Subject: small underwater vehicle for starfish control

We equip boats for reef authorities. Our next customer wants to kill coral-eating starfish without sending divers. Please design a small tethered ROV with an injector, flown by a pilot through its camera. We would take 50 a year.

Each animal gets 10 ml within 6 seconds, and one filling must last 30 doses. No dose may start before the needle is 5 mm in. The pilot must see both the reef ahead and the needle's tip. Crews set the needle by hand to anything from 12 to 18 degrees below level. It takes end-on knocks of 20 N.

The customer's surface unit gives isolated 110 V DC, 300 W continuous. His 100 m tether has two 0.75 mm² power cores, an RS-485 pair and a video pair. Its six-pin wet-mate plug fits a bulkhead socket with an M16 x 1.5 thread. The tether can end up hanging straight down, so we need IP68 at 100 m. Reef water reaches 30 °C. The vehicle must hold against a current of 0.3 m/s, and float up slowly if power fails.

One person launches it, so 8 kg at most with a full load of liquid. It travels in a case of 640 x 300 x 400 mm inside. Whatever the crew lifts it by must take 200 N, up to 30 degrees off vertical. The customer's marker beacons need two M4 fixing points on each side, 122 mm apart. A failed thruster must be replaceable with hand tools.

We are aiming at 9,000 euros a vehicle, without tether and surface unit. The builder is a small turning and sheet-metal shop with one TIG welder and no money for moulds.

## Design

## What the reef asks for

100 m of sea is 1.0 MPa; I prove the housings at 1.5 MPa. The current pushes on a front of 0.26 x 0.35 m. With a drag coefficient of 1 that is ½ x 1025 x 0.3² x 0.091 = 4.2 N, before the tether's drag. With no moulds, the vehicle has to come mostly from tube, bar, plate and bent sheet.

## Aim the vehicle, not an arm

| Choice | Taken | Set aside | Why |
|---|---|---|---|
| Reaching the animal | needle fixed under the belly | jointed arm | 20 N on a 250 mm arm needs 5 N m at the shoulder; every joint is another sealed drive to pay for |
| Propulsion | two stern, two upright thrusters | six | two more add about 0.4 kg in motors and noses alone, and half again the propulsion cost |
| Dosing | motor-driven syringe | pump and timed valve | a pump's dose changes with back pressure; a syringe's is area times stroke |
| Thruster wiring | through hollow stubs | outside cables | four more cable glands and exposed leads |

The price aim settles the first two rows. Roll and pitch stay passive.

## A hull that one torch can reach

The hull is a 100 mm tube, 284 long, with a 2 mm wall. Its buckling pressure is 2.42 x 69,000 x (t/D)^2.5 / (0.92 x (L/D − 0.06)) = 3.7 MPa. A 1 mm wall gives 0.65 MPa and would fail before 100 m.

Bosses, struts, gussets and fin are welded on from outside. The front struts' seams run over the seal bore, so mouths and seal bores are finished after this welding. The two lower tubes follow afterwards, because they are longer than the hull and would be in the way. They add buoyancy and carry the injector's cross member.

The acrylic dome, 88 mm across with a 4 mm wall, sees 1.0 x 44 / 8 = 5.5 MPa, and its skirt up to 1.0 x 44 / 4 = 11 MPa; acrylic yields near 100 MPa in compression.

## Four thrusters that plug in

Each can is welded to its stub on the bench and plugs into a hull boss with an O-ring and one set screw. A 24 V brushless motor, rated 0.06 N m, drives a 54 mm propeller directly. Propeller and seals take all of that at 4600 rpm, for an estimated 7 N near the surface. A magnetic coupling would avoid the two lip seals, but adds two magnet rotors and a pressure wall to each thruster. At 100 m the sea pushes the 6 mm shaft inward with 28 N, which two ball bearings carry.

## A dose that starts on contact

A 20 mm bore and 32 mm of stroke give 314 mm² x 32 = 10.05 ml. At 100 m the sea pushes the 8 mm rod back with 50 N, the outlet valve takes 16 N, and I allow about 50 N for seals: 120 N in all. The gear motor's 0.2 N m on a 2 mm lead gives 628 N x 0.31 efficiency = 195 N. The thread's slope is 0.09 against friction near 0.2, so it holds without a brake.

A sprung guard covers the needle and slides back up to 20 mm on contact. On the way its steel tab reaches a proximity switch, which starts the dose once the pilot has armed the injector. The guard gives way to a hand as well, and would then bare 19 mm of needle. On deck a stiff, closed cover therefore screws onto the end of the guard's fixed bush, so a push on it doesn't reach the guard. It comes off just before the launch and goes back on as soon as the vehicle is out of the water; the model shows it fitted. It is red, so that the pilot sees it in his picture if it was left on.

Two slit clamps hold the injector on a hanger. The front bolt is the pivot and the rear one runs in an arc slot, from 10 to 20 degrees.

## Seeing the needle

From the dome's centre, the tip lies 48 to 56 degrees below level, depending on the needle's angle. The camera tilts 45 degrees each way about that centre. A servo and 2:1 gears give 0.11 N m; the 14 g camera needs under 0.003 N m.

## Power and leads

The tether's 4.7 ohm leaves 101 V at the vehicle's 195 W. An isolated converter makes 24 V, and an aluminium angle leads its 16 W to the rear cap: 16 x 2.3 K/W + 30 = 67 °C. Motor, lamp and camera leads have service loops. The injector's leads turn in loose loops behind the hull, so the needle's angle can change.

## Level and afloat

Polypropylene side frames float and need only a router and a drill. Each has a loop above and a skid that unbolts below. Steel shoes in the soles put the mass centre an estimated 21 mm under the buoyancy. The frames slide 20 mm each way on the struts to level the vehicle, and the shoes are shortened to trim it.

## What the main pieces are made of

| Pieces | Material | Process |
|---|---|---|
| Loops, skids | PP | routed, so plain outlines; edge-drilled |
| Hull, cans, stubs, lower tubes, lamps | 6061-T6 | turned, welded; seal bores of hull and cans finished after welding |
| Fin, gussets, struts, cross member | 6061-T6 | laser-cut flat; small holes drilled |
| Hull ends, noses, injector housing | 6061-T6 | turned, then drilled or milled |
| Tray, yoke, cradle, brackets, hanger | 5052-H32 | laser-cut, bent; holes near bends drilled after |
| Shafts, rod, needle parts, shoes | 316 | turned, ground or sawn |
| Clamps, piston, gears, tube caps, needle cover | acetal | turned, milled or hobbed |
| Drive nut | phosphor bronze | turned |
| Propellers, 200 a year | PA12 | printed from powder, no tool |
| Dome; clear sleeve | acrylic | drawn hot and turned; turned |

Motors, servo, camera, converter, speed controllers, valves, glass, seals and connectors are bought.

## Putting it together, and opening it again

The lower tubes are plugged first. Then lamps and thrusters go into their bosses, and a long driver sets their screws through the open hull mouths. Tray and rear cap slide in from aft, camera and collar from the front, and the dome follows. A vacuum test through the vent plug proves hull, cans and lamps together. The injector, with its needle covered, the side frames and the liquid bag go on last.

## Check against the brief

| Target | Verdict |
|---|---|
| 50 a year, no moulds | met; the dome needs one polished plug to be drawn over |
| 10 ml | 10.05 ml calculated; to be tested |
| 6 s | 16 turns at 220 rpm = 4.4 s, plus slowing at the end; to be tested |
| 30 doses | met: 39 from the 0.4 l bag |
| Needle 5 mm in | met: the point is 9.8 mm in when the tab reaches the switch's sensing face, and 13 mm at its middle |
| View | reef ahead with the camera level, tip up to 11 degrees below the lens axis at full tilt; both in one picture only if the lens covers 56 degrees upright; lens field to be tested |
| 12 to 18 degrees | met with a 4 mm key and an 8 mm spanner: 10 to 20 |
| 20 N end-on | met: 20 N / 1.6 mm² = 12.5 MPa in the needle, plus 34 MPa of bending from its off-centre point, against a yield of 205 MPa; its bare 19 mm buckle near 790 N; the rear clamp bolt must hold 14 N, which takes 14 / 0.15 = 93 N of tension. Sideways, 20 N on the 19 mm that the guard bares gives 640 MPa and bends the needle, which is then changed with its hub |
| Surface unit and tether | met in steady running: six-pin M16 x 1.5 socket, 212 W at the supply; the main board starts the thrusters one by one, half a second apart, since four together briefly exceed 300 W; one start takes 195 + 1.4 A x 24 V / 0.92 = 232 W at the vehicle, 257 W at the supply |
| IP68 at 100 m | calculated; proof to be tested |
| 30 °C water | 67 °C at the converter; to be tested |
| 0.3 m/s | as worked out below, 4.7 N usable against 4.2 N with a slack tether, and 11 N at 100 m against 8.2 N with 4 N of tether's drag; that is 11 m of an 8 mm tether across the current, at ½ x 1025 x 0.3² x 0.008 = 0.37 N a metre, but missed if all 100 m hang in the current: even half of their 37 N is 18 N, against 11 − 4.2 = 6.8 N to spare; that needs stronger stern thrusters, and the tether held near their height, or it would lift the nose too far; the customer must tell the tether's diameter; the rest to be tested |
| Floats up | by about 1 N without the tether, whose weight in water is to be asked of the customer; to be trimmed in salt water |
| 8 kg | about 7.0 kg, 7.4 with a full bag; to be weighed |
| 640 x 300 x 400 mm | met: 587 x 260 x 351, frames slid fully back and needle covered |
| 200 N lift | fin under 20 MPa: 30 degrees off vertical, 100 N x 50 mm / 345 mm³ = 14 MPa at its feet; hull wall under the gussets to be tested at that slant |
| Beacon points | met: two M4 a side, 122 mm apart |
| Thruster change | met, but the hull is opened and vacuum-tested again |
| 9,000 euros | not costed; served by the fixed needle, four thrusters and printed propellers |

The weak spot is pitch. The stern thrusters push an estimated 54 mm above the centre of drag, and full thrust would drop the nose by about 31 degrees. The controller therefore cuts their thrust at 10 degrees: 69 N x 21 mm x sin 10° / 54 mm = 4.7 N. The tether's drag lifts the nose again, for it pulls aft at the fin's eyes, up to 142 mm above the centre of drag. With 4 N of it the stern thrusters can give all they have, an estimated 2 x 5.5 = 11 N at 100 m, for 11 x 54 and 4 x 142 N mm nearly cancel. At the 4.2 + 4 = 8.2 N that hold the vehicle, the nose rises by (4 x 142 − 8.2 x 54) / (69 x 21) = 0.09, or 5 degrees at most. The needle's line passes 126 mm under the thrust, so a steady push of 12 N would turn the vehicle over. The pilot must drive the needle in with the vehicle's way: 7 kg at 0.15 m/s carry 79 mJ. Less the guard's spring, that is 5 N over 13 mm; if a test shows that this doesn't pierce the animal, the needle's point must change. The thruster motors have no torque in reserve at full throttle, and shaft seals weep in time; that water first fills the can up to its stub, and only then runs on to a leak probe. Before release, a run under pressure must settle how often the seals are changed.

design.py (build123d, millimetres) builds the pieces and their assembly, and ends with product, the parts list, where each made piece names the folder of its shop programs. Its other words: bodies: what moves as one, the first standing still; joins: how the copies of a body hold; joints: a tree, each at 0 in the pose drawn; stops: copies that meet at the end of a range; couples: gears, screws, belts and cables; springs: their two ends; cables: drawn only; order: each copy with the way it comes from, and how far; show: about six seconds of the product at work; yearly: how many are made in a year; spec: the ratings, loads, sizes and flows of such a product; drives: what moves each axis; tools: tool points with their payload; balances: it walks, flies, swims or balances. Part 1 of 4:

FILE: design.py
"""Small tethered ROV with a starfish injector. It heads along +x, and its skids stand on z = 0."""

import math

from build123d import *


# The housings are sized for 100 m of sea water, and are proved at 15 bar.
# Screws without a locking nut, the propeller nuts and the drive nut's lock nut go in with medium threadlocker, which also seals their threads against the sea.
# O-rings go in with silicone grease; the threads of noses, bezels, dome ring and valves with a waterproof anti-seize paste.

PRESS, BEARING_PRESS = 0.02, 0.01  # interference of pins, and of bearing rings

# ---- Side frames
FRAME_INSIDE = 115  # centre line to a frame's inner face
PLATE, PLATE_EDGE = 15, 4
LOOP_L, LOOP_H, LOOP_R, LOOP_BAND = 436, 188, 90, 27
HUMP_H, HUMP_FOOT, HUMP_TOP, HUMP_R, NOTCH_R = 73, 144, 132, 28, 6
SLOT_L, SLOT_W, SLOT_AT = 212, 17, 28
SKID_H, SKID_TOP, SKID_SLOPE, SKID_R, SKID_BAND, SKID_WINDOW_R = 143, 137, 28, 25, 28, 8
SKID_BOLTS, SKID_COUNTERSINK = (-90, 0, 90), 12.4
HOUSED_L, HOUSED = 280, 5  # the skid is let into the loop so deep that both butt with their whole thickness
WASHER_SEAT, WASHER_SEAT_DEPTH = (21, 10), 1  # flats in the slot's rounded edge, on which the skid nuts' washers bear all over
BRACKET_Y, BRACKET_PITCH, BRACKET_SCREW_Z = 90, 16, 207
SPARE_SCREW_Y, SPARE_SCREW_Z = 61, 312  # blanked mounting points for accessories
COUNTERBORE_D, COUNTERBORE_DEPTH, FRAME_WASHER = 9.5, 5.5, (4.3, 9, 0.8)
BRACKET_W, BRACKET_T, BRACKET_Z, BRACKET_UPRIGHT, BRACKET_LEG = 32, 4, 194.2, 20, 24
NUT_PLATE = (28, 12, 4)
SHOE, SHOE_AHEAD, SHOE_SCREWS = (280, 14, 8), 10, (-80, 0, 80)  # ballast in each skid's sole, shortened to trim the vehicle

# ---- Hull weldment
HULL_D, HULL_BORE, HULL_L, HULL_Y, HULL_Z = 100, 96, 284, 8, 251
HULL_SEAL_BORE, HULL_SEAL_DEPTH, HULL_MOUTH = 97, 21, (98.2, 4.3)  # a mouth's bore and depth: O-rings pass its notches and holes unsqueezed
LEAD_IN_L, MOUTH_PLAY = 1.5, 0.1  # the cone from a mouth to its seal bore, and a spigot's play in both
HULL_LEAD_IN, HULL_MOUTH_PLAY = 30, 0.3  # degrees a side, in the hull's mouths and bosses; only the seal bore centres a hull end
KEY_PIN, KEY_ANGLES, KEY_AT, KEY_NOTCH = (3, 4), (250, 290), 2, (3.1, 3.8)  # pins in each hull end, and their notches in the tube
TUBE_D, TUBE_BORE, TUBE_L, TUBE_X, TUBE_Z = 45, 42, 372, 50, 171
TUBE_CAP_R, TUBE_SPIGOT, TUBE_SCREW_AT = 22.4, 16, 4.5  # a cap bears on 124 mm2 of the tube's end: 11 MPa at 100 m, 17 MPa at the proof
TUBE_SEAL_BORE, TUBE_MOUTH = 42.4, (43, 6.5)
TUBE_CAP_HOLLOW, TUBE_CAP_RELIEF = (24, 15), (32, -8, 0, 9)  # bore and its reach into the dome; wider bore, behind the screw and from, to before it
STRUT_L, STRUT_T, STRUT_OFFSET, STRUT_SLOT = 74, 4, 9, (60, 6)
CROSS_L, CROSS_T, CROSS_Y, HANGER_SCREW_X, HANGER_PITCH = 68, 6, -70, -2, 22
ANODE, ANODE_X, ANODE_PITCH = (16, 40, 6), -18, 24  # zinc, on a bare patch under the cross member
FIN_T, FIN_H, FIN_R = 8, 50, 88
FIN_HAND = (57, 38, 21.5)  # hand slot: half its foot, half its top, height
FIN_HOLES = [(0, 38, 9), *[(s * x, h, 5.5) for s in (-1, 1) for x, h in ((32, 35), (57, 21.5))]]
GUSSET_T, GUSSET_AT, GUSSET_H, GUSSET_TOP, GUSSET_FOOT, GUSSET_HOLE = 6, 64, 16, 16, 30, (11, 57, 4)
BOSS_D, BOSS_HOLE, BOSS_PROUD, BOSS_L = 22, 20, 4, 13  # thrusters and lamps plug into bosses, which are welded from outside while the hull is bare
BOSS_SEAL, BOSS_BORE, BOSS_SCREW, BOSS_SCREW_AT = (14, 6), 12, (4, 6), 9.5  # seal bore and its depth; the set screw lies on the dry side
BOSS_SLANT = 4  # an upright thruster's set screw is turned so far, for the driver to pass under the stern boss
STUB_BORE, STUB_AT, STUB_PLAY, STUB_RING_AT, STUB_POCKET, STUB_HORN = 6, 27, 0.1, 3.2, (4.2, 1.2), 3
LAMP_X, LAMP_Y, LAMP_D, LAMP_L, LAMP_FLOOR = 68, -132, 32, 27, 21
STEM_D, STEM_BORE, STEM_L, STEM_SOCKET = 15, 11, 99, 3
LAMP_STUB_Y = -22
BEZEL_D, BEZEL_H, BEZEL_THREAD, BEZEL_DEPTH = 29, 4, 27, 7
BEZEL_SLOT = (3, 2)  # width and depth, for a blade key
WINDOW_D, WINDOW_T, LED_D = 22, 5, 20

# ---- Thrusters; z runs along the shaft from the can's mouth
STERN_X, STERN_Y = 86, 101
UPRIGHT_LEAN, UPRIGHT_REACH = 12, 74
CAN_D, CAN_L, CAN_END = 32, 66, 2
CAN_BORE, CAN_SEAL_BORE, CAN_LEAD_IN, CAN_STEP, NOSE_THREAD = 27, 28.2, 29, 18, 30
MOTOR_D, MOTOR_L, MOTOR_SHAFT, MOTOR_SHAFT_L, MOTOR_FLAT, MOTOR_PILOT, MOTOR_PCD = 24, 40, 3, 8, 1.2, 8, 15
FLANGE_T, FLANGE_LIP, LUG_NOTCH, LUG_AT = 3, 1.5, (4, 2), -12  # the flange's lug lies in a round notch of the can's ledge, opposite the stub
NOSE_D, NOSE_L, NOSE_RING_AT, NOSE_GAP = 25, 25.5, -10.5, 0.3  # the nose bears on the motor flange, not on the can's mouth
NOSE_FLATS, NOSE_MOUTH = (22, 9.5, 17.5), (16.6, 6)  # flats: across, from, to; the seals pass the spokes' holes in the mouth
SHAFT_D, SHAFT_BEARING, SHAFT_BEARING_AT, SHAFT_SEAL, SHAFT_SEAL_AT = 6, (6, 13, 5), -5, (6, 16, 5), 8  # two of each, with grease between the seals
CLIP_T, CLIP_GROOVE, SEAL_WASHER = 0.7, (5.7, 0.8), (8.4, 16, 1.6)  # DIN 471 circlip 6 x 0.7
SEAL_LAND, CHROME = 5.94, 0.02  # under and thickness of its hard chrome: at 5.98 the land passes through the bearings
SHAFT_HEAD, SHAFT_COLLAR, DRIVE_PIN_AT = 7.5, 0.8, 28
FORK_D, FORK_SLOT, FORK_WEB, FORK_LEAD_IN = 9.5, 5.3, 1.2, 1.9  # the shaft's fork floats over the dog, and passes on torque only
DOG_W, DOG_L, DOG_FLOAT, DOG_LEAD_IN, DOG_SET_AT = 5, 7, 0.5, 2, 2.3  # the fork is over the dog 1 mm before the nose's thread can start
SHROUD_AT, SHROUD_L, SHROUD_BORE, SHROUD_INLET_D, SHROUD_OUTLET_D = 18, 22, 56, 64, 59
SPOKES, SPOKE_AT, SPOKE_D, SPOKE_L, SPOKE_HEAD_R = 3, 22, 4.5, 15.7, 31.5
SPOKE_SEAT, SPOKE_STUD, SPOKE_TAPPED, SPOKE_FLATS = (12.2, 6.5), (5, 0.9), 5.2, (3.5, 2, 6)  # seat on the nose: radius, length; stud: length, relief
PROP_D, PROP_PITCH, BLADES, HUB_D, HUB_AT, HUB_L = 54, 25, 3, 13, 26.5, 16  # at full throttle, 4600 rpm, the propeller and the seals take the motor's rated torque
BLADE_ROWS = [(5, 11, 2.6), (12, 16, 2.1), (20, 22, 1.7), (27, 22, 1.4)]  # radius, chord, thickness

# ---- Hull ends
RING_D, RING_L, RING_THREAD = 104, 22, 98
SPIGOT_L, SPIGOT_BORE, SPIGOT_RINGS = 18, 87, (-14.2, -9)
PRY_NOTCH, PRY_AT, PRY_DEPTH = (12, 6), 52.3, 1.5  # above and below, clear of the lamps: a screwdriver levers each end out of the tube here
HOOK_HOLE, HOOK_AT, HOOK_ANGLES = (4, 2.5), 13.5, (240, 300)  # in the dome ring, for a pin spanner
COLLAR_RIM, COLLAR_FACE, COLLAR_SEAT, COLLAR_LAND = 3, 12, 14, 87
COLLAR_WEB, COLLAR_WEB_BORE = (-SPIGOT_L, 4 - SPIGOT_L), 62
DOME_D, DOME_WALL, DOME_SKIRT, DOME_FLANGE, DOME_DRAFT = 88, 4, 12, 95, 3
REAR_CAP_L, REAR_CAP_WALL = 20, 8
PORTS = {"tether": (0, 24, 16, 1.5), "tool": (26, 10, 10, 1), "vent": (-26, 10, 10, 1), "depth": (0, -2, 10, 1)}  # x, y, thread, pitch

# ---- Inside the hull; z runs forward from its middle, y up
TRAY_W, TRAY_T, TRAY_TOP, TRAY_FLANGE, TRAY_TIE = 72, 1.5, -12, 21, (26, -24)
TRAY_RELIEF, TRAY_WINDOWS = (2, 62, 4), [(6, 20, 44), (68, 38, 44)]  # middle, length, and depth or width; leads pass in the edge reliefs
CLINCH_SHANK = 4.2  # hole for an M3 self-clinching nut
TRAY_ENDS = (-125, HULL_L / 2 + COLLAR_WEB[0])
BRIDGE, BRIDGE_W, BRIDGE_SCREW = (90, 25, 4), 38, (13, -29)
BRIDGE_AT = -HULL_L / 2 - REAR_CAP_L + REAR_CAP_WALL
CONVERTER, CONVERTER_AT, CONVERTER_HOLES, CONVERTER_LEADS = (37, 58, 13), -95, (26.2, 47.2), 25.4  # quarter brick
CAPACITOR, CAPACITOR_AT = (12.5, 25), (-118, -27)  # it lies beside the converter's inlet
BOARD, BOARD_AT, BOARD_HOLES, BOARD_MIDDLE, BOARD_T, STANDOFF_H = (140, 70), 30, (130, 60), 9, 1.6, 6
SOCKETS = {"supply": (-62, 0), "link": (52, 28), "tool": (52, -28), "depth": (35, 28), "leak": (35, -28), "camera": (64, -15), "servo": (64, -2), "attitude": (64, 13),
           "motor 1": (-48, -27), "motor 2": (-48, 27), "motor 3": (-4, -27), "motor 4": (-4, 27), "lamp 1": (20, -28), "lamp 2": (20, 28)}
ESC, ESC_X, ESC_AT = (14, 26, 7), 14, (-20, 32)
ATTITUDE, ATTITUDE_AT = (22, 18, 4), 111
LEAK, LEAK_SPONGE, LEAK_AT, LEAK_DROP = (8, 20), 7, -52, 25  # the probe's sponge hangs 1 mm above the bottom of the bore

# ---- Camera unit
SHEET = 1.5
TILT_AT, TILT_RANGE = HULL_L / 2 + COLLAR_SEAT + DOME_SKIRT, 45  # the dome's centre
YOKE_W, YOKE_ARM, YOKE_NOSE, YOKE_SCREW_R, YOKE_WINDOW = 35, (-24, 14), 10, 35, (16, 22)
CRADLE_W, CRADLE_H, CRADLE_BACK, CRADLE_NOSE, CRADLE_LEAD = 31, 26, 10, 8, (-4, 0, 8)
CAMERA_W, CAMERA_HOLES, CAMERA_SPACER = 26, 21, 3
GEAR_MODULE, PINION_TEETH, WHEEL_TEETH, GEAR_W, BACKLASH = 1, 17, 34, 4, 0.12
GEAR_CENTRES = GEAR_MODULE * (PINION_TEETH + WHEEL_TEETH) / 2
WHEEL_JOURNAL, WHEEL_SCREWS, PIVOT_JOURNAL, JOURNAL_L = 12, 6, 8, 2.3
SERVO_CASE, SERVO_UP, SERVO_DOWN, SERVO_AXIS, SERVO_EAR_T, SERVO_HOLES = (22.8, 12.2), 6.8, 15.9, 6.1, 2.5, (-19.2, 8.6)
SERVO_SPLINE, SERVO_TOP, PINION_AT = 4.8, 13.8, 11.2
TAPPING_SCREW, TAPPING_PILOT = (2, 6), 1.6  # holds the servo and the wheel to their sheets
WHEEL_HUB = (YOKE_W - CRADLE_W) / 2 + PINION_AT

# ---- Injector; z runs toward the needle from 14.4 mm ahead of the rear of the barrel
TOOL_Y, TOOL_Z, TOOL_PITCH, PITCH_RANGE = -127, 90, 13, (10, 20)
STROKE, LEAD, GUARD_TRAVEL = 32, 2, 20
CYLINDER_D, CYLINDER_BORE, CYLINDER_SEAL_BORE, CYLINDER_AT, CYLINDER_L = 45, 40, 40.5, -26, 232
CYLINDER_MOUTH, CLAMP_BORE = (41.5, 6.5), 44  # the cylinder is turned down for its clamps, and its shoulder keeps it in them when they are slack
CAP_RIM, CAP_SPIGOT, CAP_SCREW_AT, CAP_RING_AT, CAP_SCREWS, STACK_D = 4, 15, 4, 11, 4, 39
CLAMP_D, CLAMP_W, CLAMP_EAR, CLAMP_SLIT, CLAMP_BOLT_H, CLAMP_AT = 53, 14, 40, 2, 34.5, (-41, -89)
HANGER_T, HANGER_FLANGE, HANGER_EDGE = 4, 32, 8.5
ROD_D, ROD_STUD, ROD_PIN_AT, ROD_END, ROD_RINGS, ROD_PIN = 8, 4, -78, -124, (-28, -34), (3, 36)
GUIDE_BORE, GUIDE_SLOT, GUIDE_AT = 20, 3.2, -44  # the cross pin stops on the guide's floor, close to the rod
GUIDE_SLOT_L, GUIDE_SLOT_DEPTH, ROD_LEAD_IN, GUIDE_WAIST = 43, 10, 1.2, (28, -76, -46)  # waist: diameter, from, to
NUT_BEARING, NUT_BEARING_AT, NUT_TAIL_D, NUT_END, NUT_THREAD_L, LOCK_NUT_L = (12, 24, 6), -85, 10.5, -131, 12, 7
HOUSING_AT, HOUSING_L, HOUSING_SCREW_R, PILLAR_R, PILLAR_L, SENSOR_D = -86, 14, 15.8, 16.4, 45, 3
COUPLING_D, COUPLING_AT, COUPLING_L, COUPLING_PIN_AT, COUPLING_SET_AT = 16, -122, 21, -127.5, -138
MOTOR_PLATE_T, GEAR_MOTOR_D, GEAR_MOTOR_BOSS, GEAR_MOTOR_PCD, GEAR_MOTOR_SHAFT, GEAR_MOTOR_FLAT = 3, 28, 16, 22, 6, 2.5
LEAD_NOTCH = (6, 5)  # depth and width, in the motor plate
GEARBOX_L, GEAR_MOTOR_CAN, GEAR_MOTOR_L, TERMINAL_R = 27, (27.7, 38), 72, 9.14
ENCODER_BOARD, ENCODER_MAGNET, ENCODER_AT = (27, 1.5), (14, 4), -69
TOOL_BOARD_D, TOOL_BOARD_HOLE, TOOL_BOARD_NOTCH, TOOL_PORT_X = 37, 14, (11.5, 5), 9.5  # the cores from the penetrators come up through the notches
TOOL_SOCKETS = {"tool": (7.5, 8.5), "switch": (-7.5, -8.5), "home": (-7.5, 10), "encoder": (7.5, -10)}  # all on the open side of the board
BUTTON_ANODE, BUTTON_ANODE_Y = (12, 6), -14.5  # the acetal clamps insulate the injector, so it has zinc of its own
SEAT_D, SEAT_AT, SEAT_L, SEAT_PILOT, SEAT_SCREW_R, VENT = 49, -22, 19, 24, 15.7, (150, -19, 2.5)
SLEEVE_D, SLEEVE_BORE, SLEEVE_AT, SLEEVE_WALL_AT, SLEEVE_END, SLEEVE_TAPER = 44, 38, -11, 32, 45, (2, 7)
GLASS_D, GLASS_BORE, GLASS_AT, GLASS_L, GASKET_BORE, GASKET_T, GASKET_FITTED = 24, 20, -14.4, 42, 21, 2, 1.6
PISTON_AT, PISTON_L, PISTON_TAIL, ROD_STUD_L = -15.5, 11, (9, 5), 10
PISTON_GLAND = 1.7  # a sliding seal, squeezed by 15 %
HEAD_D, HEAD_NECK, HEAD_AT, HEAD_END, INLET_AT, INLET_FACE, PASSAGE = 27, 20, 26, 66, 54, 8.5, 3
VALVE_L, INLET_BARB = 16, (18.5, 11)
HUB_FLATS, HUB_FLANGE_T, NEEDLE_D, NEEDLE_WALL, NEEDLE_TIP, NEEDLE_BEVEL = 14, 4, 2, 0.3, 212, 18
GUARD_D, GUARD_BORE, GUARD_AT, GUARD_TIP = 5, 2.4, 110, 216
TAB_D, TAB_L, TAB_BORE, TAB_T = 17, 10, 14, 3  # its rim stands before the switch's face from 14 mm of the guard's travel to the stop
SPRING_D, SPRING_WIRE, SPRING_COILS, SPRING_FREE = 6.5, 0.4, 30, 62  # 0.8 N fitted, 1.2 N where the switch trips, which tips the vehicle by 6 degrees; its 7 kg at 0.15 m/s drive the needle in
POST_D, POST_R, POST_ANGLES = 4.5, 16, (60, 120, 240, 300)
SENSOR_PLATE_D, SENSOR_PLATE_AT, SENSOR_PLATE_T = 41, 128, 10
SWITCH, SWITCH_AT, SWITCH_GAP, SWITCH_PITCH = (8, 30), 104, 0.5, 20  # its face, in the middle of its underside, looks at the tab's rim and is sure to see 316 steel at 1.1 mm
HOLDER_W, HOLDER_BLOCK, HOLDER_LOW, HOLDER_SCREW_H = 11, 22, 7, 11.8
BUSH_D, BUSH_L, BUSH_PILOT, BUSH_DRAINS = 13, 32, 10, (8, 20)
BUSH_FLANGE, BUSH_SCREW_R = (27, 13.4, 3), 10  # long, wide, thick
COVER_D, COVER_BORE, COVER_THREAD, COVER_SKIRT, COVER_REACH, COVER_WALL = 16, 7, 12, 7, 48, 4  # the needle's cover for deck and case; it is off in the water
POST_FLATS = (3.5, 122, 128)  # across, from, to
BAG, BAG_Y, BAG_OFFSET, BAG_TIE, SPOUT_X = (64, 170, 42), 60, (12, -54), 75, -3
COIL_R, COIL_Y, TOOL_LEAD_D = 22, -27, 4.5
LEAD_LOOP_Y, LEAD_STRAIGHT, TOOL_LEAD_X = 210, 25, 20  # the injector's leads turn behind the hull, and the tool lead runs beside the way of its rear end
SWITCH_LEAD_D, SWITCH_LEAD_DIP, SWITCH_LEAD_TIES, SWITCH_PLUG, SWITCH_PLUG_Y = 3, 30, (-3, 135), (8, 34), 22  # tied along the starboard tube, so many degrees below its side

# ---- Worked out from the sizes above
STRUT_LEAN = math.degrees(math.atan2(TUBE_X, HULL_Z - TUBE_Z))
STRUT_FROM = math.sqrt((HULL_D / 2) ** 2 - STRUT_OFFSET**2)
STRUT_TO = math.hypot(TUBE_X, HULL_Z - TUBE_Z) - math.sqrt((TUBE_D / 2) ** 2 - STRUT_OFFSET**2)
GEAR_MOTOR_AT = HOUSING_AT - HOUSING_L - PILLAR_L - MOTOR_PLATE_T
NEEDLE_HUB_AT = HEAD_END + VALVE_L
SPRING_L = SENSOR_PLATE_AT - TAB_T - NEEDLE_HUB_AT - HUB_FLANGE_T
ROD_AT = PISTON_AT - PISTON_TAIL[1]
CLIP_AT = SHAFT_BEARING_AT + 2 * SHAFT_BEARING[2]
DOG_AT = FLANGE_T - CAN_STEP + DOG_FLOAT
CAN_LEDGE = FLANGE_T - FLANGE_LIP - CAN_STEP
SWITCH_FACE = TAB_D / 2 + SWITCH_GAP
SWITCH_TOP = SWITCH_FACE + SWITCH[0]
HANGER_X = CLAMP_EAR / 2 + HANGER_T
HOUSING_SCREW_ANGLE, PILLAR_ANGLE = 90, 30

UP, DOWN = (Align.CENTER, Align.CENTER, Align.MIN), (Align.CENTER, Align.CENTER, Align.MAX)
FLIP = Rot(0, 180, 0)


def sin(degrees):
    return math.sin(math.radians(degrees))


def cos(degrees):
    return math.cos(math.radians(degrees))


def tan(degrees):
    return math.tan(math.radians(degrees))


def polar(r, angle):
    return r * cos(angle), r * sin(angle)


def circle_of(r, count, first=0):
    return [polar(r, first + 360 / count * k) for k in range(count)]


def grid(size):
    return [(i * size[0] / 2, j * size[1] / 2) for i in (-1, 1) for j in (-1, 1)]


def radial(angle, r, z):
    """A place at radius r and height z whose own z points outward."""
    return Location(Plane((*polar(r, angle), z), x_dir=(0, 0, 1), z_dir=(*polar(1, angle), 0)))


def point(place, x=0, y=0, z=0):
    return (place * Pos(x, y, z)).position


def way(place, x=0, y=0, z=1):
    return point(place, x, y, z) - place.position


# ---- Places of the sub-assemblies
VEHICLE = Rot(0, 0, 90)  # the axes that the sizes are given in: x to port, y aft, z up
SIDES = [Rot(0, 0, 180), Location()]  # starboard, port
HULL = VEHICLE * Pos(0, HULL_Y, HULL_Z) * Rot(90, 0, 0)
FRAMES = [VEHICLE * side * Location(Plane((FRAME_INSIDE, 0, 0), x_dir=(0, 1, 0), z_dir=(1, 0, 0))) for side in SIDES]
CORNERS = [VEHICLE * side * Pos(0, end * BRACKET_Y, 0) for side in SIDES for end in (-1, 1)]
STRUT = Pos(0, 0, HULL_Z) * Rot(0, -STRUT_LEAN, 0) * Location(Plane((STRUT_OFFSET, 0, -(STRUT_FROM + STRUT_TO) / 2), x_dir=(0, 1, 0), z_dir=(1, 0, 0)))
BRACKET = Pos(FRAME_INSIDE, 0, BRACKET_Z)
TUBES = [VEHICLE * Pos(s * TUBE_X, 0, TUBE_Z) * Rot(90, 0, 0) for s in (-1, 1)]
TUBE_ENDS = [tube * end * Pos(0, 0, TUBE_L / 2) for tube in TUBES for end in (Location(), FLIP)]
STERN = [VEHICLE * Location(Plane((s * STERN_X, STERN_Y, HULL_Z), x_dir=(-s, 0, 0), z_dir=(0, 1, 0))) for s in (-1, 1)]
UPRIGHT = [VEHICLE * Pos(0, HULL_Y, HULL_Z) * side * Rot(0, UPRIGHT_LEAN, 0) * Pos(UPRIGHT_REACH, 0, STUB_AT) * Rot(0, 0, 180) for side in SIDES]
CANS = STERN + UPRIGHT  # x points to the hull
THRUSTERS = STERN + [can * Rot(0, 0, 180) for can in UPRIGHT]
LAMPS = [VEHICLE * Location(Plane((s * LAMP_X, LAMP_Y, HULL_Z), x_dir=(-s, 0, 0), z_dir=(0, -1, 0))) for s in (-1, 1)]
STEM_CROSS_AT = LAMP_Y - LAMP_STUB_Y + LAMP_L - STEM_SOCKET
STUBS = [*[can * radial(0, CAN_D / 2, -STUB_AT) for can in CANS], *[lamp * radial(0, STEM_D / 2, LAMP_Y - LAMP_STUB_Y) for lamp in LAMPS]]
STUB_L = [STERN_X - (HULL_D + CAN_D) / 2] * 2 + [UPRIGHT_REACH - (HULL_D + CAN_D) / 2] * 2 + [LAMP_X - (HULL_D + STEM_D) / 2] * 2  # from can or stem to hull
POCKET_ANGLES = [0, 0, -90 - BOSS_SLANT, 90 + BOSS_SLANT, 0, 0]  # the thrusters' set screws are driven from the aft mouth, the lamps' from the front one
BOSSES = [stub * Pos(0, 0, gap - BOSS_PROUD) * Rot(0, 0, angle) * Rot(180, 0, 0) for stub, gap, angle in zip(STUBS, STUB_L, POCKET_ANGLES)]  # z out of the hull, x to the set screw
BOW, AFT = HULL * Pos(0, 0, HULL_L / 2), HULL * FLIP * Pos(0, 0, HULL_L / 2)
DECK = Location(Plane((0, TRAY_TOP, 0), x_dir=(0, 0, 1), z_dir=(0, 1, 0)))  # the tray's top: x forward, y to port
BRIDGE_CORNER = Pos(0, TRAY_TOP - TRAY_T, BRIDGE_AT) * Rot(0, 0, 180)
MAIN_BOARD = HULL * DECK * Pos(BOARD_AT, 0, STANDOFF_H)
ESCS = [HULL * DECK * Pos(at, s * ESC_X, -TRAY_T) * Rot(180, 0, 0) for at in ESC_AT for s in (-1, 1)]
YOKE_AT = HULL_L / 2 + COLLAR_WEB[1]
TILT = HULL * Location(Plane((0, 0, TILT_AT), x_dir=(0, 1, 0), z_dir=(1, 0, 0)))  # z to port, x up, y forward
SERVO = TILT * Pos(0, -GEAR_CENTRES, YOKE_W / 2)
CAMERA = HULL * Pos(0, 0, TILT_AT - CRADLE_BACK + SHEET + CAMERA_SPACER)
TOOL = VEHICLE * Pos(0, TOOL_Y, TOOL_Z) * Rot(90 + TOOL_PITCH, 0, 0)
TOOL_REAR = TOOL * Pos(0, 0, CYLINDER_AT - CYLINDER_L) * FLIP
TOOL_BOARD = TOOL * Pos(0, 0, CYLINDER_AT - CYLINDER_L + CAP_SPIGOT + STANDOFF_H)
CROSS = VEHICLE * Pos(0, CROSS_Y, TUBE_Z - CROSS_T / 2)
HANGER = CROSS * Pos(HANGER_X, 0)
PITCH_BOLTS = [TOOL * Pos(0, CLAMP_BOLT_H, at) * Rot(0, 90, 0) for at in CLAMP_AT]  # z to port
BAG_PLACE = VEHICLE * Pos(TUBE_X, BAG_Y, TUBE_Z)
SWITCH_LEAD = VEHICLE * Pos(-TUBE_X, 0, TUBE_Z) * Rot(0, 90 - SWITCH_LEAD_DIP, 0)  # y along the starboard tube, -z toward the lead
COIL = VEHICLE * Pos(0, COIL_Y, HULL_Z) * Rot(0, STRUT_LEAN, 0) * Pos(-6, 0, -(STRUT_FROM + STRUT_TO) / 2)


# ---- Sketches that several pieces use
def outline(*corners, plane=Plane.XY):
    """A closed outline. A third number at a corner chamfers it, or rounds it if negative."""
    with BuildSketch(plane) as sketch:
        Polygon(*[corner[:2] for corner in corners], align=None)
        for x, y, size in (corner for corner in corners if len(corner) == 3):
            vertex = sketch.vertices().sort_by_distance((x, y, 0))[0]
            if size > 0:
                chamfer(vertex, size)
            else:
                fillet(vertex, -size)
    return sketch.sketch


def half_section(*corners):
    """The half section of a turned piece, from (radius, z) corners."""
    return outline(*corners, plane=Plane.XZ)


def mirrored(*corners):
    """Corners of the right half, followed by those of the left."""
    return [*corners, *[(-corner[0], *corner[1:]) for corner in reversed(corners)]]


def bent_section(corners, thickness, plane):
    """A bent sheet seen along its bends, from the corners of its outside; every bend turns left, on a radius of one thickness."""
    path = [Vector(*corner) for corner in corners]
    lefts = [Vector(0, 0, 1).cross((b - a).normalized()) for a, b in zip(path, path[1:])]
    mitres = [(a + b) / (1 + a.dot(b)) for a, b in zip(lefts[:1] + lefts, lefts + lefts[-1:])]
    inside = [p + m * thickness for p, m in zip(path, mitres)]
    rounded = lambda line, r: [(p.X, p.Y, -r) if 0 < k < len(line) - 1 else (p.X, p.Y) for k, p in enumerate(line)]
    return outline(*rounded(path, 2 * thickness), *rounded(inside[::-1], thickness), plane=plane)


GLANDS = {1.5: (2, 1.2), 2: (2.7, 1.55), 2.5: (3.3, 1.95)}  # O-ring cord: groove width, depth from the mating face


def ring_groove(r, mating_d, z, cord, depth=None):
    """Corners of an O-ring groove about z, in a face of radius r, for an outline that runs toward +z."""
    width, depth = GLANDS[cord][0], depth or GLANDS[cord][1]
    root = mating_d / 2 + (-depth if r < mating_d / 2 else depth)
    return [(r, z - width / 2), (root, z - width / 2), (root, z + width / 2), (r, z + width / 2)]


def spigot(seal_bore, mouth, rings, cord, play=MOUTH_PLAY):
    """Corners of a spigot's O-ring grooves and of its step that fills the tube's mouth, up to the shoulder at z = 0."""
    r, wide, step = (seal_bore - MOUTH_PLAY) / 2, (mouth[0] - play) / 2, 0.2 - mouth[1]
    return [*[corner for z in rings for corner in ring_groove(r, seal_bore, z, cord)], (r, step - 0.5), (wide, step), (wide, 0)]


def spanner_flats(across, low, high):
    """What is cut away for two flats, on +x and -x."""
    with BuildPart() as cut:
        with Locations(*[(s * across, 0, low) for s in (-1, 1)]):
            Box(across, 2 * across, high - low, align=UP)
    return cut.part


def gear_outline(teeth):
    """Involute teeth, 20 degrees, with one tooth on +x."""
    pitch = GEAR_MODULE * teeth / 2
    base, tip, root = pitch * cos(20), pitch + GEAR_MODULE, pitch - 1.25 * GEAR_MODULE
    involute = lambda r: math.degrees(math.sqrt((r / base) ** 2 - 1) - math.acos(base / r))
    half = lambda r: 90 / teeth - math.degrees(BACKLASH / pitch / 2) + involute(pitch) - involute(r)
    radii = [base + (tip - base) * k / 4 for k in range(5)]
    with BuildSketch() as tooth:
        with BuildLine():
            for s in (-1, 1):
                Spline(*[polar(r, s * half(r)) for r in radii])
                Line(polar(root - 0.2, s * (half(base) + 2.5 / root)), polar(base, s * half(base)))
            ThreePointArc(polar(tip, -half(tip)), (tip, 0), polar(tip, half(tip)))
            Line(*[polar(root - 0.2, s * (half(base) + 2.5 / root)) for s in (-1, 1)])
        make_face()
    with BuildSketch() as gear:
        Circle(root)
        with PolarLocations(0, teeth):
            add(tooth.sketch)
    return gear.sketch


# ---- Side frames
def skid_housing():
    with BuildSketch() as housing:
        with Locations((0, -1)):
            SlotOverall(HOUSED_L, 2 * HOUSED + 2)
    return housing.sketch


def washer_seats():
    with BuildSketch() as seats:
        with Locations(*[(x, SLOT_AT - WASHER_SEAT_DEPTH + WASHER_SEAT[1] / 2) for x in SKID_BOLTS]):
            SlotOverall(*WASHER_SEAT)
    return seats.sketch


def loop_plate():
    with BuildSketch() as window:
        with Locations((0, LOOP_H / 2)):
            RectangleRounded(LOOP_L - 2 * LOOP_BAND, LOOP_H - 2 * LOOP_BAND, LOOP_R - LOOP_BAND)
        add(outline(*mirrored((HUMP_FOOT, LOOP_BAND - 1), (HUMP_TOP, HUMP_H, -HUMP_R))), mode=Mode.SUBTRACT)
        fillet(window.vertices().group_by(Axis.Y)[0], NOTCH_R)
    with BuildSketch() as plate:
        with Locations((0, LOOP_H / 2)):
            RectangleRounded(LOOP_L, LOOP_H, LOOP_R)
        add(window.sketch, mode=Mode.SUBTRACT)
        with Locations((0, SLOT_AT + SLOT_W / 2)):
            SlotOverall(SLOT_L, SLOT_W, mode=Mode.SUBTRACT)
    return plate.sketch


def make_loop():
    with BuildPart() as loop:
        extrude(loop_plate(), PLATE)
        fillet(loop.edges().filter_by(Plane.XY), PLATE_EDGE)
        extrude(skid_housing(), PLATE, mode=Mode.SUBTRACT)
        extrude(washer_seats(), PLATE, mode=Mode.SUBTRACT)
        with Locations(*[(x, y, PLATE) for x, y in LOOP_BRACKET_HOLES]):
            CounterBoreHole(4.5 / 2, COUNTERBORE_D / 2, COUNTERBORE_DEPTH)
        with Locations(*[(x, y, PLATE) for x, y in LOOP_SPARE_HOLES]):
            CounterBoreHole(4 / 2, COUNTERBORE_D / 2, COUNTERBORE_DEPTH)
        with Locations(*[Pos(x, 0, PLATE / 2) * Rot(90, 0, 0) for x in SKID_BOLTS]):
            Hole(5.5 / 2, SLOT_AT + PLATE_EDGE)
    return loop.part


LOOP_BRACKET_HOLES = [(end * BRACKET_Y + s * BRACKET_PITCH / 2, BRACKET_SCREW_Z - SKID_H) for end in (-1, 1) for s in (-1, 1)]
LOOP_SPARE_HOLES = [(s * SPARE_SCREW_Y, SPARE_SCREW_Z - SKID_H) for s in (-1, 1)]


def skid_edge(height, inset=0):
    return SKID_TOP + (SKID_H - height) * tan(SKID_SLOPE) - inset / cos(SKID_SLOPE)


def skid_plate():
    """As routed: the top edge is cut off square, under its rounding, afterwards."""
    top = SKID_H + HOUSED + PLATE_EDGE + 1
    with BuildSketch() as plate:
        add(outline(*mirrored((skid_edge(0), 0, -SKID_R), (skid_edge(top), top, -PLATE_EDGE - 1))))
        add(outline(*mirrored(*[(skid_edge(h, SKID_BAND), h, -SKID_WINDOW_R) for h in (SKID_BAND, SKID_H - SKID_BAND)])), mode=Mode.SUBTRACT)
    return plate.sketch


def make_skid():
    with BuildPart() as skid:
        extrude(skid_plate(), PLATE)
        fillet(skid.edges().filter_by(Plane.XY), PLATE_EDGE)
        split(bisect_by=Plane.ZX.offset(SKID_H + HOUSED), keep=Keep.BOTTOM)
        with Locations(*[Pos(x, SKID_H - SKID_BAND, PLATE / 2) * Rot(90, 0, 0) for x in SKID_BOLTS]):
            CounterSinkHole(5.5 / 2, SKID_COUNTERSINK / 2, SKID_BAND + HOUSED, 90)
        with BuildSketch(SOLE):
            SlotOverall(*SHOE_GROOVE)
        extrude(amount=-SHOE[1], mode=Mode.SUBTRACT)
        with Locations(*[SOLE.location * Pos(x, 0, -SHOE[1]) for x in SHOE_SCREWS]):
            Hole(2.2 / 2, 12)
    return skid.part


SOLE, SHOE_GROOVE = Plane((0, 0, PLATE / 2), x_dir=(1, 0, 0), z_dir=(0, -1, 0)), (SHOE[0] + 2 * SHOE_AHEAD + SHOE[2] + 1, SHOE[2] + 0.2)


def make_shoe():
    length, high, width = SHOE
    with BuildPart() as shoe:
        with Locations((SHOE_AHEAD, 0)):
            Box(length, width, high, align=DOWN)
        with Locations(*[(x, 0) for x in SHOE_SCREWS]):
            CounterSinkHole(3.2 / 2, 6.4 / 2, None, 90)
    return shoe.part


BRACKET_SEAT = BRACKET.inverse() * STRUT * Pos(0, 0, STRUT_T)
BRACKET_KNEE = BRACKET_SEAT.position.X + BRACKET_SEAT.position.Z * tan(STRUT_LEAN)
BRACKET_CORNERS = [(BRACKET_KNEE - BRACKET_LEG * sin(STRUT_LEAN), BRACKET_LEG * cos(STRUT_LEAN)), (BRACKET_KNEE, 0), (0, 0), (0, BRACKET_UPRIGHT)]
BRACKET_PAIR = [s * BRACKET_PITCH / 2 for s in (-1, 1)]


def make_frame_bracket():
    with BuildPart() as bracket:
        extrude(bent_section(BRACKET_CORNERS, BRACKET_T, Plane.XZ), BRACKET_W / 2, both=True)
        with Locations(*[BRACKET_SEAT * Pos(x, 0, 0) for x in BRACKET_PAIR], *[Pos(0, y, BRACKET_SCREW_Z - BRACKET_Z) * Rot(0, 90, 0) for y in BRACKET_PAIR]):
            Hole(4.5 / 2, BRACKET_T + 1)
    return bracket.part


def make_nut_plate():
    with BuildPart() as plate:
        with BuildSketch():
            RectangleRounded(*NUT_PLATE[:2], 2)
        extrude(amount=NUT_PLATE[2])
        with Locations(*[(x, 0) for x in BRACKET_PAIR]):
            Hole(4 / 2)
    return plate.part


# ---- Hull weldment
def sealed_tube(d, bore, seal_bore, depth, mouth, length, edge=0.3, cone=LEAD_IN_L):
    """Half section of a tube about z = 0. Each end has a wider mouth, and a cone from there into its seal bore."""
    end = [(d / 2, length / 2, edge), (mouth[0] / 2, length / 2), (mouth[0] / 2, length / 2 - mouth[1]), (seal_bore / 2, length / 2 - mouth[1] - cone),
           (seal_bore / 2, length / 2 - depth), (bore / 2, length / 2 - depth - 0.5)]
    return half_section(*end, *[(corner[0], -corner[1], *corner[2:]) for corner in reversed(end)])


HULL_CONE = (HULL_MOUTH[0] - HULL_SEAL_BORE) / 2 / tan(HULL_LEAD_IN)


def make_hull_tube():
    with BuildPart() as hull:
        revolve(sealed_tube(HULL_D, HULL_BORE, HULL_SEAL_BORE, HULL_SEAL_DEPTH, HULL_MOUTH, HULL_L, cone=HULL_CONE), Axis.Z)
        with Locations(*[HULL.inverse() * boss * Pos(0, 0, -BOSS_PROUD) for boss in BOSSES]):
            Hole(BOSS_HOLE / 2, 8)
        with Locations(*[radial(angle, HULL_D / 2, s * HULL_L / 2) for angle in KEY_ANGLES for s in (-1, 1)]):
            Box(2 * KEY_NOTCH[1], KEY_NOTCH[0], 4, mode=Mode.SUBTRACT)
    return hull.part


def make_lower_tube():
    with BuildPart() as tube:
        revolve(sealed_tube(TUBE_D, TUBE_BORE, TUBE_SEAL_BORE, TUBE_SPIGOT + 2, TUBE_MOUTH, TUBE_L, edge=0.1), Axis.Z)
        with Locations(*[radial(270, TUBE_D / 2, s * (TUBE_L / 2 - TUBE_SCREW_AT)) for s in (-1, 1)]):
            Hole(3.2 / 2, 4)
    return tube.part


TUBE_RING_AT = -11


def make_tube_cap():
    r, bore, wide = (TUBE_SEAL_BORE - MOUTH_PLAY) / 2, TUBE_CAP_HOLLOW[0] / 2, TUBE_CAP_RELIEF[0] / 2
    reach, (behind, low, high) = TUBE_CAP_HOLLOW[1], TUBE_CAP_RELIEF[1:]
    with BuildPart() as cap:
        with BuildSketch(Plane.XZ):
            Circle(TUBE_CAP_R)
            Rectangle(TUBE_CAP_R, TUBE_CAP_R, align=(Align.MIN, Align.MIN), mode=Mode.INTERSECT)
        revolve(axis=Axis.Z)
        revolve(half_section((0, -TUBE_SPIGOT), (r, -TUBE_SPIGOT, 0.8), *spigot(TUBE_SEAL_BORE, TUBE_MOUTH, [TUBE_RING_AT], 1.5), (0, 0)), Axis.Z)
        revolve(half_section((0, -TUBE_SPIGOT), (wide, -TUBE_SPIGOT), (wide, behind), (bore, behind), (bore, low), (wide, low), (wide, high), (bore, high), (bore, reach), (0, reach)), Axis.Z, mode=Mode.SUBTRACT)
        with Locations(radial(270, TUBE_MOUTH[0] / 2, -TUBE_SCREW_AT)):
            Hole(3 / 2, 6)
    return cap.part


def make_strut():
    with BuildPart() as strut:
        with BuildSketch():
            Rectangle(STRUT_L, STRUT_TO - STRUT_FROM)
            SlotOverall(*STRUT_SLOT, mode=Mode.SUBTRACT)  # the frames and their ballast slide here, to set the vehicle level
        extrude(amount=STRUT_T)
    return strut.part


HANGER_SCREWS = [(HANGER_SCREW_X, k * HANGER_PITCH) for k in (-1, 0, 1)]
ANODE_SCREWS = [(ANODE_X, s * ANODE_PITCH / 2) for s in (-1, 1)]


def make_cross_member():
    with BuildPart() as member:
        Box(2 * TUBE_X - TUBE_D, CROSS_L, CROSS_T, align=UP)
        with Locations(*HANGER_SCREWS, *ANODE_SCREWS):
            Hole(4 / 2)
    return member.part


def make_fin():
    foot, top, high = FIN_HAND
    with BuildPart() as fin:
        with BuildSketch():
            with Locations((0, FIN_H - FIN_R)):
                Circle(FIN_R)
            Rectangle(2 * FIN_R, FIN_H + 1, align=(Align.CENTER, Align.MIN), mode=Mode.INTERSECT)
            add(outline(*mirrored((foot, 0), (top, high, -6))), mode=Mode.SUBTRACT)
            with Locations((-GUSSET_AT, 0), (GUSSET_AT, 0)):
                Rectangle(GUSSET_T + 0.2, GUSSET_H, mode=Mode.SUBTRACT)  # halving joint
        extrude(amount=FIN_T)
        for x, y, d in FIN_HOLES:  # eyes for the tether's strain relief
            with Locations((x, y)):
                Hole(d / 2)
    return fin.part


def make_fin_gusset():
    r = HULL_D / 2
    with BuildPart() as gusset:
        with BuildSketch():
            add(outline(*mirrored((GUSSET_FOOT, r - 16), (GUSSET_FOOT, r - 6), (GUSSET_TOP, r + GUSSET_H / 2 + 2), (GUSSET_TOP, r + GUSSET_H, -1))))
            Circle(r, mode=Mode.SUBTRACT)
            with Locations((0, r + GUSSET_H)):
                Rectangle(FIN_T + 0.2, GUSSET_H, mode=Mode.SUBTRACT)  # halving joint
        extrude(amount=GUSSET_T)
        with Locations(*[(s * GUSSET_HOLE[0], GUSSET_HOLE[1]) for s in (-1, 1)]):
            Hole(GUSSET_HOLE[2] / 2)
    return gusset.part


BOSS_MOUTH = BOSS_SEAL[0] + 1.2


def make_hull_boss():
    r, seal, depth = (BOSS_HOLE - STUB_PLAY) / 2, BOSS_SEAL[0] / 2, BOSS_SEAL[1]
    with BuildPart() as boss:
        revolve(half_section((BOSS_BORE / 2, -BOSS_L), (r, -BOSS_L, 0.4), (r, -BOSS_PROUD), (BOSS_D / 2, -BOSS_PROUD), (BOSS_D / 2, 0, 0.5), (BOSS_MOUTH / 2, 0),
                             (seal, (seal - BOSS_MOUTH / 2) / tan(HULL_LEAD_IN)), (seal, -depth), (BOSS_BORE / 2, -depth)), Axis.Z)
        with Locations(radial(0, r, -BOSS_SCREW_AT)):
            Hole(BOSS_SCREW[0] / 2, r)
    return boss.part


POCKET_FLOOR = (BOSS_BORE - STUB_PLAY) / 2 - STUB_POCKET[1]


def stub(saddle, gap, pockets):
    """A hollow stub for the wires. Its saddle is welded to a can or stem on the bench; its other end stops on the boss's shoulder, and the set screw in its pocket holds and clocks it."""
    r, tail, mouth = (BOSS_SEAL[0] - STUB_PLAY) / 2, (BOSS_BORE - STUB_PLAY) / 2, gap - BOSS_PROUD
    shoulder, end = mouth + BOSS_SEAL[1], mouth + BOSS_L
    with BuildPart() as piece:
        revolve(half_section((STUB_BORE / 2, -STUB_HORN), (r, -STUB_HORN), *ring_groove(r, BOSS_SEAL[0], mouth + STUB_RING_AT, 1.5), (r, shoulder, 0.3), (tail, shoulder), (tail, end, 0.5), (STUB_BORE / 2, end, 0.8)), Axis.Z)
        with Locations((0, 0, -saddle / 2)):
            Cylinder(saddle / 2, 4 * r, rotation=(0, 90, 0), mode=Mode.SUBTRACT)
        with Locations(*[radial(angle, tail, mouth + BOSS_SCREW_AT) for angle in pockets]):
            Hole(STUB_POCKET[0] / 2, STUB_POCKET[1])
    return piece.part


def make_stern_stub():
    return stub(CAN_D, STUB_L[0], POCKET_ANGLES[:1])


def make_upright_stub():  # a pocket for each side of the vehicle
    return stub(CAN_D, STUB_L[2], POCKET_ANGLES[2:4])


def make_lamp_stub():
    return stub(STEM_D, STUB_L[4], POCKET_ANGLES[4:5])


def make_thruster_can():
    relief = NOSE_THREAD / 2 + 0.1
    with BuildPart() as can:
        revolve(half_section((0, -CAN_L), (CAN_D / 2, -CAN_L, -1.5), (CAN_D / 2, 0), (NOSE_THREAD / 2, 0), (NOSE_THREAD / 2, -5), (relief, -5), (relief, -7), (CAN_LEAD_IN / 2, -7), (CAN_SEAL_BORE / 2, -7 - LEAD_IN_L),
                             (CAN_SEAL_BORE / 2, CAN_LEDGE), (CAN_BORE / 2, CAN_LEDGE), (CAN_BORE / 2, CAN_END - CAN_L), (0, CAN_END - CAN_L)), Axis.Z)
        with Locations((LUG_AT, 0, CAN_LEDGE)):
            Cylinder(LUG_NOTCH[0] / 2, LUG_NOTCH[1], align=DOWN, mode=Mode.SUBTRACT)
        with Locations(radial(0, CAN_D / 2, -STUB_AT)):
            Hole(STUB_BORE / 2, 6)
    return can.part


# ---- Lamps
LAMP_GLAND = WINDOW_D / 2 + GLANDS[2][1]


def make_lamp_housing():
    relief, seat = BEZEL_THREAD / 2 + 0.1, -BEZEL_DEPTH - WINDOW_T
    with BuildPart() as housing:
        revolve(half_section((STEM_D / 2 + 0.05, -LAMP_L), (LAMP_D / 2, -LAMP_L, -5), (LAMP_D / 2, 0, 0.5), (BEZEL_THREAD / 2, 0), (BEZEL_THREAD / 2, -5.5), (relief, -5.5), (relief, -7.5),
                             (LAMP_GLAND, -7.5), (LAMP_GLAND, -10), (WINDOW_D / 2 + 0.1, -10), (WINDOW_D / 2 + 0.1, seat), (LED_D / 2 + 0.1, seat), (LED_D / 2 + 0.1, -LAMP_FLOOR),
                             (STEM_BORE / 2, -LAMP_FLOOR), (STEM_BORE / 2, STEM_SOCKET - LAMP_L), (STEM_D / 2 + 0.05, STEM_SOCKET - LAMP_L)), Axis.Z)
    return housing.part


def make_lamp_stem():
    floor = STEM_CROSS_AT - 6
    with BuildPart() as stem:
        revolve(half_section((0, -STEM_L), (STEM_D / 2, -STEM_L, 0.5), (STEM_D / 2, 0, 0.4), (STEM_BORE / 2, 0), (STEM_BORE / 2, floor), (0, floor - STEM_BORE / 2 / tan(59))), Axis.Z)
        with Locations(radial(0, STEM_D / 2, STEM_CROSS_AT)):
            Hole(STUB_BORE / 2, STEM_D / 2)
    return stem.part


def make_lamp_bezel():
    relief = BEZEL_THREAD / 2 - 0.8
    with BuildPart() as bezel:
        revolve(half_section((9, -BEZEL_DEPTH), (BEZEL_THREAD / 2, -BEZEL_DEPTH, 0.6), (BEZEL_THREAD / 2, -1.6), (relief, -1.6), (relief, 0), (BEZEL_D / 2, 0), (BEZEL_D / 2, BEZEL_H, 1.2), (11.5, BEZEL_H), (9, -2)), Axis.Z)
        with Locations((0, 0, BEZEL_H)):
            Box(BEZEL_SLOT[0], 2 * BEZEL_D, BEZEL_SLOT[1], align=DOWN, mode=Mode.SUBTRACT)
    return bezel.part


# ---- Thrusters
SPOKE_ANGLES = [360 / SPOKES * k for k in range(SPOKES)]

SPOKE_SEATS = [radial(angle, SPOKE_SEAT[0], SPOKE_AT) for angle in SPOKE_ANGLES]


def make_thruster_nose():
    """Thrust and the sea's pressure go from the shaft's circlip through the bearings into the shoulder behind them."""
    r, relief, back = CAN_SEAL_BORE / 2 - 0.05, NOSE_THREAD / 2 - 0.8, FLANGE_T - CAN_STEP
    bearing, seal, seat, wall = (SHAFT_BEARING[1] - BEARING_PRESS) / 2, SHAFT_SEAL[1] / 2, SHAFT_SEAL_AT - SEAL_WASHER[2], SHAFT_BEARING_AT - 1.5
    mouth, throat = NOSE_MOUTH[0] / 2, NOSE_L - NOSE_MOUTH[1]
    with BuildPart() as nose:
        revolve(half_section((10.3, back, 0.3), (r, back, 0.5), *ring_groove(r, CAN_SEAL_BORE, NOSE_RING_AT, 1.5), (r, -6), (NOSE_THREAD / 2, -5.2), (NOSE_THREAD / 2, -1.6), (relief, -1.6), (relief, NOSE_GAP),
                             (CAN_D / 2 - 0.5, NOSE_GAP), (CAN_D / 2 - 0.5, 2), (NOSE_D / 2, 13), (NOSE_D / 2, NOSE_L, 0.8), (mouth, NOSE_L, 0.4), (mouth, throat), (seal, throat - LEAD_IN_L),
                             (seal, seat), (bearing, seat, 0.3), (bearing, SHAFT_BEARING_AT), (5.6, SHAFT_BEARING_AT), (5.6, wall), (10.3, wall)), Axis.Z)
        with Locations(*[radial(angle, SPOKE_SEAT[0], NOSE_L) for angle in SPOKE_ANGLES]):
            Box(2 * SPOKE_SEAT[1], NOSE_D, 1, align=UP, mode=Mode.SUBTRACT)
        with Locations(*SPOKE_SEATS):
            Hole(3 / 2, 7)
        add(spanner_flats(*NOSE_FLATS), mode=Mode.SUBTRACT)
    return nose.part


def flange_neck():
    """The flange under its lip: as wide as the motor, with the lug that keeps it from turning while the nose is screwed in."""
    with BuildSketch() as neck:
        Circle(MOTOR_D / 2)
        with Locations((LUG_AT, 0)):
            Circle(LUG_NOTCH[0] / 2 - 0.1)
        fillet(neck.vertices().filter_by(lambda corner: abs(corner.Y) > 1), 2.1)
    return neck.sketch


def make_motor_flange():  # with thermal paste on both faces it leads the motor's 10 W into the nose and the sea
    r, lip = CAN_SEAL_BORE / 2 - 0.05, FLANGE_T - FLANGE_LIP
    with BuildPart() as flange:
        revolve(half_section((0, lip), (r, lip), (r, FLANGE_T, 0.3), (0, FLANGE_T)), Axis.Z)
        extrude(flange_neck(), lip)
        Hole(MOTOR_PILOT / 2 + 0.05)
        chamfer(flange.faces().sort_by(Axis.Z)[0].inner_wires().edges(), 0.3)
        with Locations(*circle_of(MOTOR_PCD / 2, 2, 90)):
            Hole(2.7 / 2)
    return flange.part


SHAFT_END, SHAFT_SHOULDER, FORK_AT = HUB_AT + HUB_L + 4, HUB_AT + HUB_L - 2.5, SHAFT_BEARING_AT - SHAFT_COLLAR
FORK_L = FORK_AT - FORK_WEB - DOG_AT


def dog_blank():
    with BuildPart() as blank:
        revolve(half_section((MOTOR_SHAFT / 2 + 0.01, 0, 0.3), (FORK_D / 2, 0, 0.3), (FORK_D / 2, DOG_L), (MOTOR_SHAFT / 2 + 0.01, DOG_L)), Axis.Z)
    return blank.part


def make_drive_dog():  # a blade with a ridge, which leads the fork in; set on a feeler laid on the flange
    with BuildPart() as dog:
        add(dog_blank())
        extrude(outline(*mirrored((DOG_W / 2, 0), (DOG_W / 2, DOG_L, DOG_LEAD_IN)), plane=Plane.YZ), FORK_D, both=True, mode=Mode.INTERSECT)
        with Locations(radial(0, FORK_D / 2, DOG_SET_AT)):
            Hole(3 / 2, FORK_D / 2)
    return dog.part


def make_propeller_shaft():  # ground undersize where the seals run, then hard-chromed and polished there
    r, land, shoulder, groove, clip = SHAFT_D / 2, SEAL_LAND / 2, SHAFT_SHOULDER, CLIP_GROOVE[0] / 2, CLIP_AT + CLIP_GROOVE[1]
    slot = FORK_SLOT / 2
    with BuildPart() as shaft:
        revolve(half_section((0, SHAFT_END), (2, SHAFT_END, 0.5), (2, shoulder + 1.3), (1.45, shoulder + 1.3), (1.45, shoulder), (land, shoulder, 0.5), (land, clip), (groove, clip), (groove, CLIP_AT),
                             (r, CLIP_AT), (r, SHAFT_BEARING_AT), (SHAFT_HEAD / 2, SHAFT_BEARING_AT), (SHAFT_HEAD / 2, FORK_AT), (FORK_D / 2, FORK_AT), (FORK_D / 2, DOG_AT), (0, DOG_AT)), Axis.Z)
        extrude(outline(*mirrored((slot + FORK_LEAD_IN, DOG_AT), (slot, DOG_AT + FORK_LEAD_IN), (slot, DOG_AT + FORK_L)), plane=Plane.YZ), FORK_D, both=True, mode=Mode.SUBTRACT)
        with Locations(radial(0, r, DRIVE_PIN_AT)):
            Hole(2 / 2)
    return shaft.part


def make_shroud():
    with BuildPart() as shroud:
        revolve(half_section((SHROUD_BORE / 2 + 1.5, 0), (SHROUD_INLET_D / 2, 0, -1), (SHROUD_OUTLET_D / 2, SHROUD_L), (SHROUD_BORE / 2, SHROUD_L), (SHROUD_BORE / 2, 1.5)), Axis.Z)
        with Locations(*[radial(angle, SPOKE_HEAD_R, SPOKE_AT - SHROUD_AT) for angle in SPOKE_ANGLES]):
            CounterSinkHole(3.2 / 2, 6.7 / 2, 6, 90)
    return shroud.part


def make_spoke():  # screwed down on its seat, it holds itself and centres the shroud, which slides over the three with 0.04 to spare
    stud, relief = SPOKE_STUD
    with BuildPart() as spoke:
        revolve(half_section((0, -stud), (3 / 2, -stud, 0.4), (3 / 2, -relief), (1.15, -relief), (1.15, 0), (SPOKE_D / 2, 0), (SPOKE_D / 2, SPOKE_L, 0.4), (0, SPOKE_L)), Axis.Z)
        with Locations((0, 0, SPOKE_L)):
            Hole(3 / 2, SPOKE_TAPPED)
        add(spanner_flats(*SPOKE_FLATS), mode=Mode.SUBTRACT)
    return spoke.part


def propeller(hand):
    with BuildPart() as blade:
        for r, chord, thickness in BLADE_ROWS:
            with BuildSketch(Plane.YZ.offset(r)):
                with Locations((0, 6.5)):
                    SlotOverall(chord, thickness, rotation=hand * math.degrees(math.atan(PROP_PITCH / (2 * math.pi * r))))
        loft()
        Cylinder(PROP_D / 2 - 0.1, 2 * HUB_L, mode=Mode.INTERSECT)
    with BuildPart() as prop:
        revolve(half_section((0, 0), (HUB_D / 2, 0), (HUB_D / 2, HUB_L - 4), (4.5, HUB_L), (0, HUB_L)), Axis.Z)
        with PolarLocations(0, BLADES, 90):
            add(blade.part)
        Hole(SHAFT_D / 2 + 0.1, HUB_L - 2)
        Hole(4.4 / 2)
        Box(10.6, 2.2, 2 * (DRIVE_PIN_AT + 1 - HUB_AT), mode=Mode.SUBTRACT)  # slot for the drive pin
    return prop.part


def make_right_propeller():
    return propeller(1)


def make_left_propeller():
    return propeller(-1)


# ---- Hull ends
def hull_spigot():
    return [((HULL_SEAL_BORE - MOUTH_PLAY) / 2, -SPIGOT_L, 0.8), *spigot(HULL_SEAL_BORE, HULL_MOUTH, SPIGOT_RINGS, 2.5, HULL_MOUTH_PLAY), (RING_D / 2, 0, 0.5)]


def undercut(r, depth, high, low):
    """Corners of a recess in a bore of radius r, which takes weight out of the top of the vehicle"""
    return [(r, high), (r + depth, high), (r + depth, low), (r, low)]


def pry_notches():
    with BuildSketch() as notches:
        with PolarLocations(PRY_AT, 2, 90):
            SlotOverall(*PRY_NOTCH, rotation=90)
    return notches.sketch


KEY_PINS = [radial(angle, HULL_D / 2 - KEY_PIN[1], -KEY_AT) for angle in KEY_ANGLES]
BRIDGE_SCREWS = [(s * BRIDGE_SCREW[0], BRIDGE_SCREW[1]) for s in (-1, 1)]
TRAY_TIES = [(s * TRAY_TIE[0], TRAY_TIE[1]) for s in (-1, 1)]
YOKE_SCREWS = circle_of(YOKE_SCREW_R, 2, 90)


def make_rear_cap():
    floor, r = REAR_CAP_L - REAR_CAP_WALL, SPIGOT_BORE / 2
    with BuildPart() as cap:
        revolve(half_section((r, -SPIGOT_L, 0.4), *hull_spigot(), (RING_D / 2, REAR_CAP_L, 3), (0, REAR_CAP_L), (0, floor), (r, floor), *undercut(r, 6, floor - 0.5, 3.5)), Axis.Z)
        for x, y, d, _ in PORTS.values():
            with Locations((x, y)):
                Hole(d / 2)
        with Locations(*[(x, y, floor) for x, y in BRIDGE_SCREWS]):
            Hole(3 / 2, 4.8)
        with Locations(*KEY_PINS):
            Cylinder((KEY_PIN[0] - PRESS) / 2, KEY_PIN[1], align=UP, mode=Mode.SUBTRACT)
        extrude(pry_notches(), PRY_DEPTH, mode=Mode.SUBTRACT)
    return cap.part


def make_front_collar():
    relief, inside = RING_THREAD / 2 - 1.1, DOME_D / 2 - DOME_WALL
    with BuildPart() as collar:
        revolve(half_section(*hull_spigot(), (RING_D / 2, COLLAR_RIM), (relief, COLLAR_RIM), (relief, COLLAR_RIM + 2.5), (RING_THREAD / 2, COLLAR_RIM + 2.5), (RING_THREAD / 2, COLLAR_FACE, 0.9),
                             (COLLAR_LAND / 2, COLLAR_FACE), (COLLAR_LAND / 2, COLLAR_SEAT, 0.3), (inside, COLLAR_SEAT, 0.3), *undercut(inside, 3.5, COLLAR_FACE - 2, COLLAR_WEB[1] + 1),
                             (inside, COLLAR_WEB[1]), (COLLAR_WEB_BORE / 2, COLLAR_WEB[1], 0.4), (COLLAR_WEB_BORE / 2, COLLAR_WEB[0], 0.4)), Axis.Z)
        with Locations(*TRAY_TIES):
            Hole(3.4 / 2)
        with Locations(*YOKE_SCREWS):
            Hole(3 / 2)
        with Locations(*KEY_PINS):
            Cylinder((KEY_PIN[0] - PRESS) / 2, KEY_PIN[1], align=UP, mode=Mode.SUBTRACT)
        extrude(pry_notches(), PRY_DEPTH, mode=Mode.SUBTRACT)
    return collar.part


RING_AT = COLLAR_RIM + 0.3


def make_dome_ring():
    relief, lip, front = RING_THREAD / 2 + 0.2, COLLAR_SEAT + DOME_WALL - RING_AT, RING_L - RING_AT
    with BuildPart() as ring:
        revolve(half_section((RING_THREAD / 2, 0), (RING_D / 2, 0, 0.4), (RING_D / 2, front, 3), (DOME_D / 2 + 1, front, 0.5), (DOME_D / 2 + 1, lip, 0.5), (DOME_FLANGE / 2 + 0.3, lip),
                             (DOME_FLANGE / 2 + 0.3, 11.5), (relief, 11.5), (relief, 8.5), (RING_THREAD / 2, 8.5)), Axis.Z)
        with Locations(*[radial(angle, RING_D / 2, HOOK_AT) for angle in HOOK_ANGLES]):
            Hole(HOOK_HOLE[0] / 2, HOOK_HOLE[1])
    return ring.part
